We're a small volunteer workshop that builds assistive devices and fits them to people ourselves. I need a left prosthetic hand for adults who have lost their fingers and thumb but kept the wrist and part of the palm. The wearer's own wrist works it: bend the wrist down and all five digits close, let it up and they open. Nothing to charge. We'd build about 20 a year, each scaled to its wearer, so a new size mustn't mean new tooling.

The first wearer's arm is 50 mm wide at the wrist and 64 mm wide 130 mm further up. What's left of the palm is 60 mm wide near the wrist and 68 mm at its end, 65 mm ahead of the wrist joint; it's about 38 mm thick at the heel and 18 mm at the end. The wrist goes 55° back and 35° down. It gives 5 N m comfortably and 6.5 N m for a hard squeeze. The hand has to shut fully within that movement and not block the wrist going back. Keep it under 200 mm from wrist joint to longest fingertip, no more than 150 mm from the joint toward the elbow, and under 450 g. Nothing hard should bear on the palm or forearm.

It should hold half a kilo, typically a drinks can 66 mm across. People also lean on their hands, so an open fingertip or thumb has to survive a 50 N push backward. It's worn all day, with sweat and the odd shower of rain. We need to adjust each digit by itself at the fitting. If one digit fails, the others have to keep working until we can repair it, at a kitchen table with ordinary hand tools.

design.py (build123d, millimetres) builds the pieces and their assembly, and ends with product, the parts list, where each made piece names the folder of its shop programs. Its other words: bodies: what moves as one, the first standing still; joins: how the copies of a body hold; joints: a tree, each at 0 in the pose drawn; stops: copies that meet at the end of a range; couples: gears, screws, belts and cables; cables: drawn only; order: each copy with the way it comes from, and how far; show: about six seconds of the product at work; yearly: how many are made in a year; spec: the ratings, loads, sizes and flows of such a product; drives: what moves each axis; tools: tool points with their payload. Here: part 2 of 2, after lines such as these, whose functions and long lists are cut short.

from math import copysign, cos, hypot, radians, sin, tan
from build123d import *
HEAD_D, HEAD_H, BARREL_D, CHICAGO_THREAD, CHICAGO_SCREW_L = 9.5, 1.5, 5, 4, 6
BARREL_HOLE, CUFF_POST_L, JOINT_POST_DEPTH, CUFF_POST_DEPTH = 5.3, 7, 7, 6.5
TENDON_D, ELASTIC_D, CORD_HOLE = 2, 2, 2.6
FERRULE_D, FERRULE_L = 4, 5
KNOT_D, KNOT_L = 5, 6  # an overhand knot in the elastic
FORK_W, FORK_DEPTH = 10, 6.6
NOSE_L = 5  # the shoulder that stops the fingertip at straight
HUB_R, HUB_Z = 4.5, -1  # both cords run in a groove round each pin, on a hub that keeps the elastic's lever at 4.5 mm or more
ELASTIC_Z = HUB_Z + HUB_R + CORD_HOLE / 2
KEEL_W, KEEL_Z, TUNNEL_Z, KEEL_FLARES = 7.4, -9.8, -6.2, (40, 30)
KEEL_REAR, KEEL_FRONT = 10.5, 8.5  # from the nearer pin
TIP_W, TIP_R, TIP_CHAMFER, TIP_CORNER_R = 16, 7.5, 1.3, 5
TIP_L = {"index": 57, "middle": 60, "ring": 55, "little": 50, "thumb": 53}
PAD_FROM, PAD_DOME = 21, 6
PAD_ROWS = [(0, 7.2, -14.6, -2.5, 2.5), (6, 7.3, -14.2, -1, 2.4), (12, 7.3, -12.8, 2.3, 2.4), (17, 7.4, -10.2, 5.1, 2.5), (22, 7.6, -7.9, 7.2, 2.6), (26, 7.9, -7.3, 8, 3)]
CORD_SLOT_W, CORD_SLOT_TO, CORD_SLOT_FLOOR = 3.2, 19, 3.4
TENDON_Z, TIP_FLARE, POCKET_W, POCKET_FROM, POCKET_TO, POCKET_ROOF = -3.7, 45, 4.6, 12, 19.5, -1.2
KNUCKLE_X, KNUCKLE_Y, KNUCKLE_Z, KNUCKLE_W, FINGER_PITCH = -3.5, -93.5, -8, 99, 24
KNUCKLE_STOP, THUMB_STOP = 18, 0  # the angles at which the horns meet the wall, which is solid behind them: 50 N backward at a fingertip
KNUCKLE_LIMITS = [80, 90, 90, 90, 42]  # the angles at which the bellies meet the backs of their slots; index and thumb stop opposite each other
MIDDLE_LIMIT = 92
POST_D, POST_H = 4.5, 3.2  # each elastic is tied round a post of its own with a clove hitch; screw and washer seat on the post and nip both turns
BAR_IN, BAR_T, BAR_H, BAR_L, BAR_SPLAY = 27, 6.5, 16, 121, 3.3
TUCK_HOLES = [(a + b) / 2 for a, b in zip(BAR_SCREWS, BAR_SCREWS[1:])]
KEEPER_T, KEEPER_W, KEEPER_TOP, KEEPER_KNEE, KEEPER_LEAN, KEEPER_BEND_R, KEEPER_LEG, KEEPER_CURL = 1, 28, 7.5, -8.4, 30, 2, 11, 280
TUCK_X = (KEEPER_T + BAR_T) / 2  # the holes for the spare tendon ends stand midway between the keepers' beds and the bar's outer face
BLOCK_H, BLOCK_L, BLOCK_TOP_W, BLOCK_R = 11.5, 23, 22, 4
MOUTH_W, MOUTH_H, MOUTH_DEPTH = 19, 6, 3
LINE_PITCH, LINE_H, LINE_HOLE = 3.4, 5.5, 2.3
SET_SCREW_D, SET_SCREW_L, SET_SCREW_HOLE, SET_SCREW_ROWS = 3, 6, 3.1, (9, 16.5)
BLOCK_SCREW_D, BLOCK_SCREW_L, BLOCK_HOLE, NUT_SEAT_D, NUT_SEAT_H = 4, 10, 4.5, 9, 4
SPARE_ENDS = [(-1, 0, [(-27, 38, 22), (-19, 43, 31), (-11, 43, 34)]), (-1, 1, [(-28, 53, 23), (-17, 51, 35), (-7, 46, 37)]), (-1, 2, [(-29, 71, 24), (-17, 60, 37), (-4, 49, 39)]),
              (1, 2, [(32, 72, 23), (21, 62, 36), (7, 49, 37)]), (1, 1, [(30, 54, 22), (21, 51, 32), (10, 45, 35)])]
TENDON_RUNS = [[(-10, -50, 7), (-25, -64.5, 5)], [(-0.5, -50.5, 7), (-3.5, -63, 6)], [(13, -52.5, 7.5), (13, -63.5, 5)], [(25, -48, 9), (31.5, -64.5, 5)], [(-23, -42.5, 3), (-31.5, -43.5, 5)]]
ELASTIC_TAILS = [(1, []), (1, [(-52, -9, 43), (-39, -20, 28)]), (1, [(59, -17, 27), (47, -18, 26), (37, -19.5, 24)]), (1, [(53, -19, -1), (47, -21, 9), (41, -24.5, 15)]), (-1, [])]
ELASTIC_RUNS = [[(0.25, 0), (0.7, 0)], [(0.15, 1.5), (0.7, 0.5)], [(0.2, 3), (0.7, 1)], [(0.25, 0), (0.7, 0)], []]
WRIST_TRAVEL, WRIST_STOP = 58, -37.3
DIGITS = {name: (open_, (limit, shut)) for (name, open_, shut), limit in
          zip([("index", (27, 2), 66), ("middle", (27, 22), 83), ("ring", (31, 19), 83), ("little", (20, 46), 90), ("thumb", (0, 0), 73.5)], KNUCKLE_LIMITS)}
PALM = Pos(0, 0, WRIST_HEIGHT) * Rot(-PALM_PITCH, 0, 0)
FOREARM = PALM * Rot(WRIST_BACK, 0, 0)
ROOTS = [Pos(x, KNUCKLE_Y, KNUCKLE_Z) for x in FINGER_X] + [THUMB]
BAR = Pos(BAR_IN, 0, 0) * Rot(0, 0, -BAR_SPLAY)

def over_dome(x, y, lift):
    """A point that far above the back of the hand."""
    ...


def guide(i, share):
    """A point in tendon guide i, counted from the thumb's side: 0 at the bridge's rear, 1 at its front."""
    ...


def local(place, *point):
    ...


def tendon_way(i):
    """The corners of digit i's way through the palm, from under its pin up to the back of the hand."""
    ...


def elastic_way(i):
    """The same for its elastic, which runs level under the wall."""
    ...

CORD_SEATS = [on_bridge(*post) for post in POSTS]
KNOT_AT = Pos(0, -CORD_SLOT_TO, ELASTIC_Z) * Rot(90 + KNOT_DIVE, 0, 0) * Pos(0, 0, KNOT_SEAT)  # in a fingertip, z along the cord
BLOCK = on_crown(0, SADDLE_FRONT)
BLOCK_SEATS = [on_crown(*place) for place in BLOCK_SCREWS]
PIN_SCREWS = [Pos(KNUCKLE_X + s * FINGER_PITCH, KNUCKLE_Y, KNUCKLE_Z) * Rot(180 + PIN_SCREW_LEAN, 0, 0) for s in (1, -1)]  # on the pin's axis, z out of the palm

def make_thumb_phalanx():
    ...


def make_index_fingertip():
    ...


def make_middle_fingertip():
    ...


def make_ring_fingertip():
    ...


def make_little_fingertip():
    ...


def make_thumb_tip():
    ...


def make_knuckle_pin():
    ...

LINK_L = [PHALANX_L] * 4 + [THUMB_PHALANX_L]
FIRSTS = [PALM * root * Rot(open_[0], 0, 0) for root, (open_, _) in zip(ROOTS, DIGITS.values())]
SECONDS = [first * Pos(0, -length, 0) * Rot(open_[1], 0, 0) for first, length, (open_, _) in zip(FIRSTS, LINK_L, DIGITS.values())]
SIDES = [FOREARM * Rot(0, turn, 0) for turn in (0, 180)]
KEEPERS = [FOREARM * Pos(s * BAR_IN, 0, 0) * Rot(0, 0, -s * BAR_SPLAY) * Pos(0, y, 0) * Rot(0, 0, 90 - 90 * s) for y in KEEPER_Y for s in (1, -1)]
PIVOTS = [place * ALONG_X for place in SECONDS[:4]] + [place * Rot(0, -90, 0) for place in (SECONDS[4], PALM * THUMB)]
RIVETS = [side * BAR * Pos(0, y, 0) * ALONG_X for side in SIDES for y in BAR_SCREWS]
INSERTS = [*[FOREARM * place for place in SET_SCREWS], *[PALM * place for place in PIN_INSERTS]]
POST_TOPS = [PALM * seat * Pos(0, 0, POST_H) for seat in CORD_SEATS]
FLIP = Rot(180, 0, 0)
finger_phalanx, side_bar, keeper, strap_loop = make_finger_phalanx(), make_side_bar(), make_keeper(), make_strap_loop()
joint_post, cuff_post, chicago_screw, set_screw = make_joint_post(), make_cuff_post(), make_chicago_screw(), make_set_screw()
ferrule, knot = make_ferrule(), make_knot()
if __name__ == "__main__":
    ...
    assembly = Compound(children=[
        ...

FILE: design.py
        PALM * Pos(KNUCKLE_X, KNUCKLE_Y, KNUCKLE_Z) * make_knuckle_pin(),  # Knuckle pin-1
        *[place * finger_phalanx for place in FIRSTS[:4]],  # Finger phalanx
        FIRSTS[4] * make_thumb_phalanx(),  # Thumb phalanx-1
        SECONDS[0] * make_index_fingertip(),  # Index fingertip-1
        SECONDS[1] * make_middle_fingertip(),  # Middle fingertip-1
        SECONDS[2] * make_ring_fingertip(),  # Ring fingertip-1
        SECONDS[3] * make_little_fingertip(),  # Little fingertip-1
        SECONDS[4] * make_thumb_tip(),  # Thumb tip-1
        *[place * Pos(0, -POCKET_FROM, TENDON_Z) * Rot(90, 0, 0) * ferrule for place in SECONDS],  # Tendon ferrule
        *[place * KNOT_AT * knot for place in SECONDS],  # Elastic knot
        *[place * Pos(0, 0, TIP_W / 2) * joint_post for place in PIVOTS],  # Joint post
        *[place * Pos(0, 0, -TIP_W / 2) * FLIP * chicago_screw for place in PIVOTS],  # Joint screw
    ])


def made(folder, material, finish, **more):
    return {"folder": folder, "material": material, "finish": finish, **more}


def chicago(name, male, start, end, grams):
    return {"bought": name, "material": "aluminium 6061-T6", "finish": "aluminium", "grams": grams,
            "threads": [{"male": male, "d": CHICAGO_THREAD, "pitch": 0.7, "from": [0, 0, start], "to": [0, 0, end]}]}


def copies(name, count, first=1):
    return [f"{name}-{i}" for i in range(first, first + count)]


def spot(place, *point):
    return [round(v, 3) for v in (place * Pos(*point)).position]


def way(place, *direction):
    return [round(v, 5) for v in ((place * Pos(*direction)).position - place.position).normalized()]


def hinge(name, on, moves, place, span, **more):
    return {"name": name, "type": "hinge", "on": on, "moves": moves, "at": spot(place, 0, 0, 0), "axis": way(place, 1, 0, 0), "range": span, **more}


PRINTED = "ABS", "black plastic"
PHALANGES = [*copies("Finger phalanx", 4), "Thumb phalanx-1"]
TIPS = ["Index fingertip-1", "Middle fingertip-1", "Ring fingertip-1", "Little fingertip-1", "Thumb tip-1"]
KNUCKLE_SPANS = list(zip([KNUCKLE_STOP] * 4 + [THUMB_STOP], KNUCKLE_LIMITS))
LINES = [1, 2, 3, 4, 0]  # each digit's place in cable block and bridge, counted from the thumb's side


def station(body, place, point, direction):
    return [body, spot(place, *point), way(place, *direction)]


def curve(body, place, points):
    """Stations at all but the first and the last point, each heading from its one neighbour to the other."""
    points = [Vector(p) for p in points]
    return [station(body, place, b, (b - a).normalized() + (c - b).normalized()) for a, b, c in zip(points, points[1:], points[2:])]


def tendon(i):
    """From its spare end in a side bar through cable block, bridge and knuckle to its ferrule."""
    n, digit, (_, corner, mouth) = LINES[i], list(DIGITS)[i], tendon_way(i)
    side, hole, arch = SPARE_ENDS[n]
    tuck = Pos(side * BAR_IN, 0, 0) * Rot(0, 0, -side * BAR_SPLAY) * Pos(side * TUCK_X, TUCK_HOLES[hole], 0)
    clamp, ahead = BLOCK * Pos((n - 2) * LINE_PITCH, 0, LINE_H), guide(n, 1) - guide(n, 0)
    return [*[station("forearm", FOREARM * tuck, (0, 0, z), (0, 0, 1)) for z in (-BAR_H / 2, BAR_H / 2)],
            *curve("forearm", FOREARM, [local(tuck, 0, 0, BAR_H / 2), *arch, local(clamp, 0, BLOCK_L, 0)]),
            *[station("forearm", FOREARM * clamp, (0, y, 0), (0, -1, 0)) for y in (BLOCK_L, MOUTH_DEPTH)],
            *[station("palm", PALM, guide(n, share), ahead) for share in (0, 1)],
            *curve("palm", PALM, [guide(n, 1), *[over_dome(*p) for p in TENDON_RUNS[i]], mouth]),
            *[station("palm", PALM, corner + (mouth - corner) * share, corner - mouth) for share in (0.9, 0.2)],
            station("palm", PALM * ROOTS[i], (0, 9, -7.6), (0, -1, -0.3)),
            *[station(f"{digit} phalanx", FIRSTS[i], (0, y, TUNNEL_Z), (0, -1, 0)) for y in (-KEEL_REAR, KEEL_FRONT - LINK_L[i])],
            station(f"{digit} phalanx", FIRSTS[i], (0, 0.5 - LINK_L[i], HUB_Z - HUB_R - TENDON_D / 2), (0, -1, 0)),
            *[station(f"{digit} tip", SECONDS[i], (0, -y, TENDON_Z), (0, -1, 0)) for y in (POCKET_FROM - 2, POCKET_FROM + FERRULE_L)]]


def elastic(i):
    """From its tail, twice round its post, over the hand and through the digit to its knot."""
    digit, (side, tail), (start, corner, end) = list(DIGITS)[i], ELASTIC_TAILS[i], elastic_way(i)
    hitch = [CORD_SEATS[i] * Rot(0, 0, -side * 90 * k) * Pos(side * (POST_D + ELASTIC_D) / 2, 0, POST_H * (0.7 - 0.05 * k)) for k in range(9)]
    tail, up, post = [Vector(p) for p in tail], (end - corner).normalized(), hitch[-1].position
    return [*curve("palm", PALM, [tail[0] * 2 - tail[1], *tail, hitch[0].position] if tail else []),
            *[station("palm", PALM * place, (0, 0, 0), (0, -1, 0)) for place in hitch],
            *curve("palm", PALM, [post, *[post + (end - post) * share + Vector(0, 0, lift) for share, lift in ELASTIC_RUNS[i]], end]),
            *[station("palm", PALM, corner + up * reach, -up) for reach in (8, 4)],
            station("palm", PALM * ROOTS[i], (0, FORK_DEPTH, ELASTIC_Z), (0, -1, 0)),
            *[station(f"{digit} phalanx", FIRSTS[i], (0, -y, ELASTIC_Z), (0, -1, 0)) for y in (0, LINK_L[i])],
            *[station(f"{digit} tip", SECONDS[i], (0, -y, ELASTIC_Z), (0, -1, 0)) for y in (NOSE_L, CORD_SLOT_TO - 4)],
            *[station(f"{digit} tip", SECONDS[i] * KNOT_AT, (0, 0, z), (0, 0, 1)) for z in (-4, KNOT_L)]]


def pivot_steps(i):
    return [{"put": [f"Joint post-{i + 1}"], "from": way(PIVOTS[i], 0, 0, 1), "travel": TIP_W + 3},
            {"put": [f"Joint screw-{i + 1}"], "from": way(PIVOTS[i], 0, 0, -1), "travel": CHICAGO_SCREW_L + 3}]


def digit_steps(i):
    return [{"put": [TIPS[i]]}, {"put": [PHALANGES[i]], "from": way(SECONDS[i], 0, 1, 0), "travel": 20}, *pivot_steps(i),
            {"put": [f"Tendon ferrule-{i + 1}"], "from": way(SECONDS[i], 0, 0, -1), "travel": 10},
            {"put": [f"Elastic knot-{i + 1}"], "from": way(SECONDS[i] * KNOT_AT, 0, 0, 1), "travel": 15}]


def one_by_one(name, places, direction, travel, first=1):
    return [{"put": [f"{name}-{i}"], "from": way(place, *direction), "travel": travel} for i, place in enumerate(places, first)]


UP, DOWN, HOOK_WAY = (0, 0, 1), (0, 0, -1), (-sin(radians(KEEPER_LEAN)), 0, -cos(radians(KEEPER_LEAN)))
ORDER = [
    {"put": ["Cuff-1"]},
    {"put": ["Cable block-1"], "from": way(FOREARM * BLOCK, *UP), "travel": 30},
    *one_by_one("Block screw", [FOREARM * seat for seat in BLOCK_SEATS], DOWN, 13),
    *one_by_one("Acorn nut", [FOREARM * seat for seat in BLOCK_SEATS], UP, 12),
    {"put": copies("Insert", 5), "from": way(FOREARM * BLOCK, *UP), "travel": 8},
    {"put": copies("Set screw", 5), "from": way(FOREARM * BLOCK, *UP), "travel": 10},
    *one_by_one("Cuff post", RIVETS, DOWN, 12),
    *[step for i, place in enumerate(KEEPERS, 1) for step in (
        {"group": f"buckle {i}", "steps": [{"put": [f"Strap loop-{i}"]}, {"put": [f"Strap keeper-{i}"], "path": [[14 * v for v in way(place, *HOOK_WAY)], [25 * v for v in way(place, *DOWN)]]}]},
        {"put": [f"@buckle {i}"], "from": way(place, 1, 0, 0), "travel": 30})],
    *one_by_one("Side bar", [side * BAR for side in SIDES], (1, 0, 0), 20),
    *one_by_one("Cuff screw", RIVETS, UP, 10),
    *one_by_one("Bar spacer", SIDES, (1, 0, 0), 8),
    *[{"group": digit, "steps": digit_steps(i)} for i, digit in enumerate(DIGITS)],
    {"group": "hand", "steps": [
        {"put": ["Palm-1"]},
        {"put": copies("Insert", 2, first=6), "from": way(INSERTS[5], *UP), "travel": 8},
        *one_by_one("Wrist bush", SIDES, (1, 0, 0), 10),
        {"put": ["Lining-1"], "from": way(PALM, *DOWN), "travel": 40},
        {"put": ["Wall facing-1"], "from": way(PALM, *DOWN), "travel": 40},
        {"put": ["Palm leather-1"], "from": way(PALM, *DOWN), "travel": 20},
        {"put": copies("Palm screw", 8), "from": way(PALM, *DOWN), "travel": 16},
        *one_by_one("Cord washer", POST_TOPS, UP, 5),
        *one_by_one("Cord screw", POST_TOPS, UP, 10),
        *[{"put": [f"@{digit}"], "from": way(PALM * root, 0, -1, 0), "travel": 25} for digit, root in zip(DIGITS, ROOTS)],
        {"put": ["Knuckle pin-1"], "from": [1, 0, 0], "travel": KNUCKLE_W + 5},
        {"put": copies("Set screw", 2, first=6), "from": way(PALM * PIN_SCREWS[0], *UP), "travel": 10},
        *pivot_steps(5),
        *one_by_one("Wrist journal", SIDES, (1, 0, 0), 10)]},
    {"put": ["@hand"], "from": way(FOREARM, 0, -1, 0), "travel": 40},
    {"put": copies("Wrist washer", 2), "from": way(FOREARM, *UP), "travel": 25},
    *one_by_one("Wrist bolt", SIDES, (-1, 0, 0), 22),
    *one_by_one("Wrist washer", SIDES, (1, 0, 0), 12, first=3),
    *one_by_one("Lock nut", SIDES, (1, 0, 0), 12),
    {"put": ["Front strap-1", "Rear strap-1"], "in_place": "threaded"},
]

product = {
    "name": "Talon prosthetic hand, left",
    "yearly": 20,
    "pieces": {
        "Palm": made("palm", *PRINTED),
        "Finger phalanx": made("finger_phalanx", *PRINTED),
        "Thumb phalanx": made("thumb_phalanx", *PRINTED),
        "Index fingertip": made("index_fingertip", *PRINTED),
        "Middle fingertip": made("middle_fingertip", *PRINTED),
        "Ring fingertip": made("ring_fingertip", *PRINTED),
        "Little fingertip": made("little_fingertip", *PRINTED),
        "Thumb tip": made("thumb_tip", *PRINTED),
        "Side bar": made("side_bar", *PRINTED),
        "Cable block": made("cable_block", *PRINTED),
        "Cuff": made("cuff", "leather", "#6b231e leather"),
        "Palm leather": made("palm_leather", "leather", "#b8622f leather"),
        "Lining": made("lining", "leather", "#241815 leather"),
        "Wall facing": made("wall_facing", "leather", "#241815 leather"),
        "Front strap": made("front_strap", "fabric", "black fabric"),
        "Rear strap": made("rear_strap", "fabric", "black fabric"),
        "Strap keeper": made("strap_keeper", "copper", "copper", set=True),
        "Strap loop": made("strap_loop", "stainless steel 304", "stainless steel"),
        "Knuckle pin": made("knuckle_pin", "stainless steel 304", "stainless steel"),
        "Joint post": chicago("Chicago screw post 5 x 16", False, -TIP_W, JOINT_POST_DEPTH - TIP_W, 0.9),
        "Joint screw": chicago("Chicago screw M4 x 6, slotted, with nylon locking patch", True, 0, -CHICAGO_SCREW_L, 0.4),
        "Cuff post": chicago("Chicago screw post 5 x 7", False, -CUFF_POST_L, CUFF_POST_DEPTH - CUFF_POST_L, 0.4),
        "Cuff screw": chicago("Chicago screw M4 x 6, slotted, with nylon locking patch", True, 0, -CHICAGO_SCREW_L, 0.4),
        "Block screw": {"bought": "wafer head socket screw M4 x 10, head 12 x 1", "material": "stainless steel 304", "finish": "stainless steel", "grams": 1.4,
                        "threads": [{"male": True, "d": BLOCK_SCREW_D, "pitch": 0.7, "from": [0, 0, 0], "to": [0, 0, -BLOCK_SCREW_L]}]},
        "Acorn nut": {"bought": "DIN1587 M4", "finish": "chrome"},
        "Insert": {"bought": "INSERT M3x4", "finish": "nickel"},
        "Set screw": {"bought": "ISO 4029 cup point set screw M3 x 6, with nylon locking patch", "material": "stainless steel 304", "finish": "stainless steel", "grams": 0.24,
                      "threads": [{"male": True, "d": SET_SCREW_D, "pitch": 0.5, "from": [0, 0, 0], "to": [0, 0, -SET_SCREW_L]}]},
        "Wrist bolt": {"bought": "ISO7380 M5x18", "finish": "stainless steel"},
        "Bar spacer": {"bought": "spacer 5.3 x 8 x 3", "material": "stainless steel 303", "finish": "stainless steel", "grams": 0.67},
        "Wrist journal": {"bought": "spacer 5.3 x 8 x 5", "material": "stainless steel 303", "finish": "stainless steel", "grams": 1.1},
        "Wrist bush": {"bought": "plain bearing 8 x 10 x 4, dry running", "material": "acetal (POM)", "finish": "dark grey plastic", "grams": 0.16},
        "Wrist washer": {"bought": "ISO 7093 large washer 5.3 x 15 x 1.2", "material": "stainless steel 304", "finish": "stainless steel", "grams": 1.5},
        "Lock nut": {"bought": "ISO7040 M5", "finish": "stainless steel"},
        "Tendon ferrule": {"bought": "crimp stop for 2 mm line, 4 x 5", "material": "aluminium 1050-H14", "finish": "aluminium", "grams": 0.13},
        "Elastic knot": {"bought": "elastic cord 2 mm, stopper knot", "material": "rubber", "finish": "black rubber", "grams": 0.09},
        "Palm screw": {"bought": "TAPPING 3.5x13", "finish": "stainless steel"},
        "Cord washer": {"bought": "large washer 2.7 x 8 x 0.8, blackened", "material": "stainless steel 304", "finish": "blackened steel", "grams": 0.28},
        "Cord screw": {"bought": "TAPPING 2.2x6.5", "finish": "stainless steel"},
    },
    "bodies": {
        "forearm": ["Cuff-1"],
        "palm": ["Palm-1", "Lining-1", "Wall facing-1", "Palm leather-1", "Knuckle pin-1", *copies("Insert", 2, first=6), *copies("Set screw", 2, first=6), "Joint post-6", "Joint screw-6", *copies("Palm screw", 8),
                 *copies("Cord washer", 5), *copies("Cord screw", 5), *copies("Wrist bush", 2)],
        **{f"{digit} phalanx": [link] for digit, link in zip(DIGITS, PHALANGES)},
        **{f"{digit} tip": [tip, f"Joint post-{i}", f"Joint screw-{i}", f"Tendon ferrule-{i}", f"Elastic knot-{i}"] for i, (digit, tip) in enumerate(zip(DIGITS, TIPS), 1)},
    },
    "joints": [
        hinge("wrist", "forearm", "palm", PALM, [WRIST_STOP, WRIST_TRAVEL], holds_by="hand", lifted=True),  # worn, and held by the wearer's own wrist
        *[hinge(f"{digit} knuckle", "palm", f"{digit} phalanx", place, [end - open_[0] for end in span])
          for place, span, (digit, (open_, _)) in zip(FIRSTS, KNUCKLE_SPANS, DIGITS.items())],
        *[hinge(f"{digit} middle joint", f"{digit} phalanx", f"{digit} tip", place, [-open_[1], MIDDLE_LIMIT - open_[1]]) for place, (digit, (open_, _)) in zip(SECONDS, DIGITS.items())],
    ],
    "stops": [
        {"joint": "wrist", "at": WRIST_STOP, "between": ["Palm-1", "Cable block-1"]},
        {"joint": "wrist", "at": WRIST_TRAVEL, "between": ["Thumb tip-1", "Index fingertip-1"]},
        *[{"joint": f"{digit} knuckle", "at": end - open_[0], "between": [link, "Palm-1"]}
          for link, span, (digit, (open_, _)) in zip(PHALANGES, KNUCKLE_SPANS, DIGITS.items()) for end in span],
        *[{"joint": f"{digit} middle joint", "at": -open_[1], "between": [tip, link]} for link, tip, (digit, (open_, _)) in zip(PHALANGES, TIPS, DIGITS.items())],
    ],
    "joins": [
        ["Lining-1", "Palm-1", "glue"],  # contact cement
        ["Wall facing-1", "Palm-1", "glue"],
        *[[f"Insert-{i}", "Cable block-1" if i < 6 else "Palm-1", "press"] for i in range(1, 8)],  # set hot
        *[[f"Bar spacer-{i}", f"Side bar-{i}", "press"] for i in (1, 2)],
        *[[f"Wrist bush-{i}", "Palm-1", "press"] for i in (1, 2)],
        *[[f"Strap keeper-{i}", f"Strap loop-{i}", "crimp"] for i in range(1, 5)],
    ],
    # The wrist draws 25 mm of each tendon. Each line is clamped taut with its digit held shut and the wrist 5 deg short of its travel; the rest stretches the line, and squeezes.
    "couples": [{"follows": f"{digit} {joint}", "drive": "wrist", "ratio": (shut[k] - open_[k]) / WRIST_TRAVEL, "cable": True}
                for digit, (open_, shut) in DIGITS.items() for k, joint in enumerate(("knuckle", "middle joint"))],
    # No motor and nothing electric: the wearer's wrist draws the five tendons, and five elastics open the digits again.
    "drives": [],
    "cables": [*[{"d": TENDON_D, "finish": "#1f7fe0 plastic", "through": tendon(i)} for i in range(5)],
               *[{"d": ELASTIC_D, "finish": "black rubber", "through": elastic(i)} for i in range(5)]],
    "order": ORDER,
    "show": [{"move": {"wrist": WRIST_TRAVEL}, "seconds": 1.8}, {"move": {"wrist": 0}, "seconds": 1.4},
             {"move": {"wrist": 0.7 * WRIST_TRAVEL}, "seconds": 1.4}, {"move": {"wrist": 0}, "seconds": 1.4}],
    "tools": [{"on": "Palm leather-1", "at": spot(PALM, KNUCKLE_X, -55, -25), "payload_kg": 0.5}],
    "spec": {"grams": 380,
             "work": [{"drive": "wrist", "by": "hand", "out": "middle knuckle", "travel": 60, "newtons": 300}],  # N mm at the knuckle
             # an open fingertip, or the thumb's, pushed backward against its stops
             "loads": [{"on": TIPS[i], "newtons": 50, "way": way(SECONDS[i], *UP), "at": spot(SECONDS[i], 0, PAD_DOME - TIP_L[digit], PAD_ROWS[1][2])}
                       for i, digit in ((1, "middle"), (4, "thumb"))]},
}
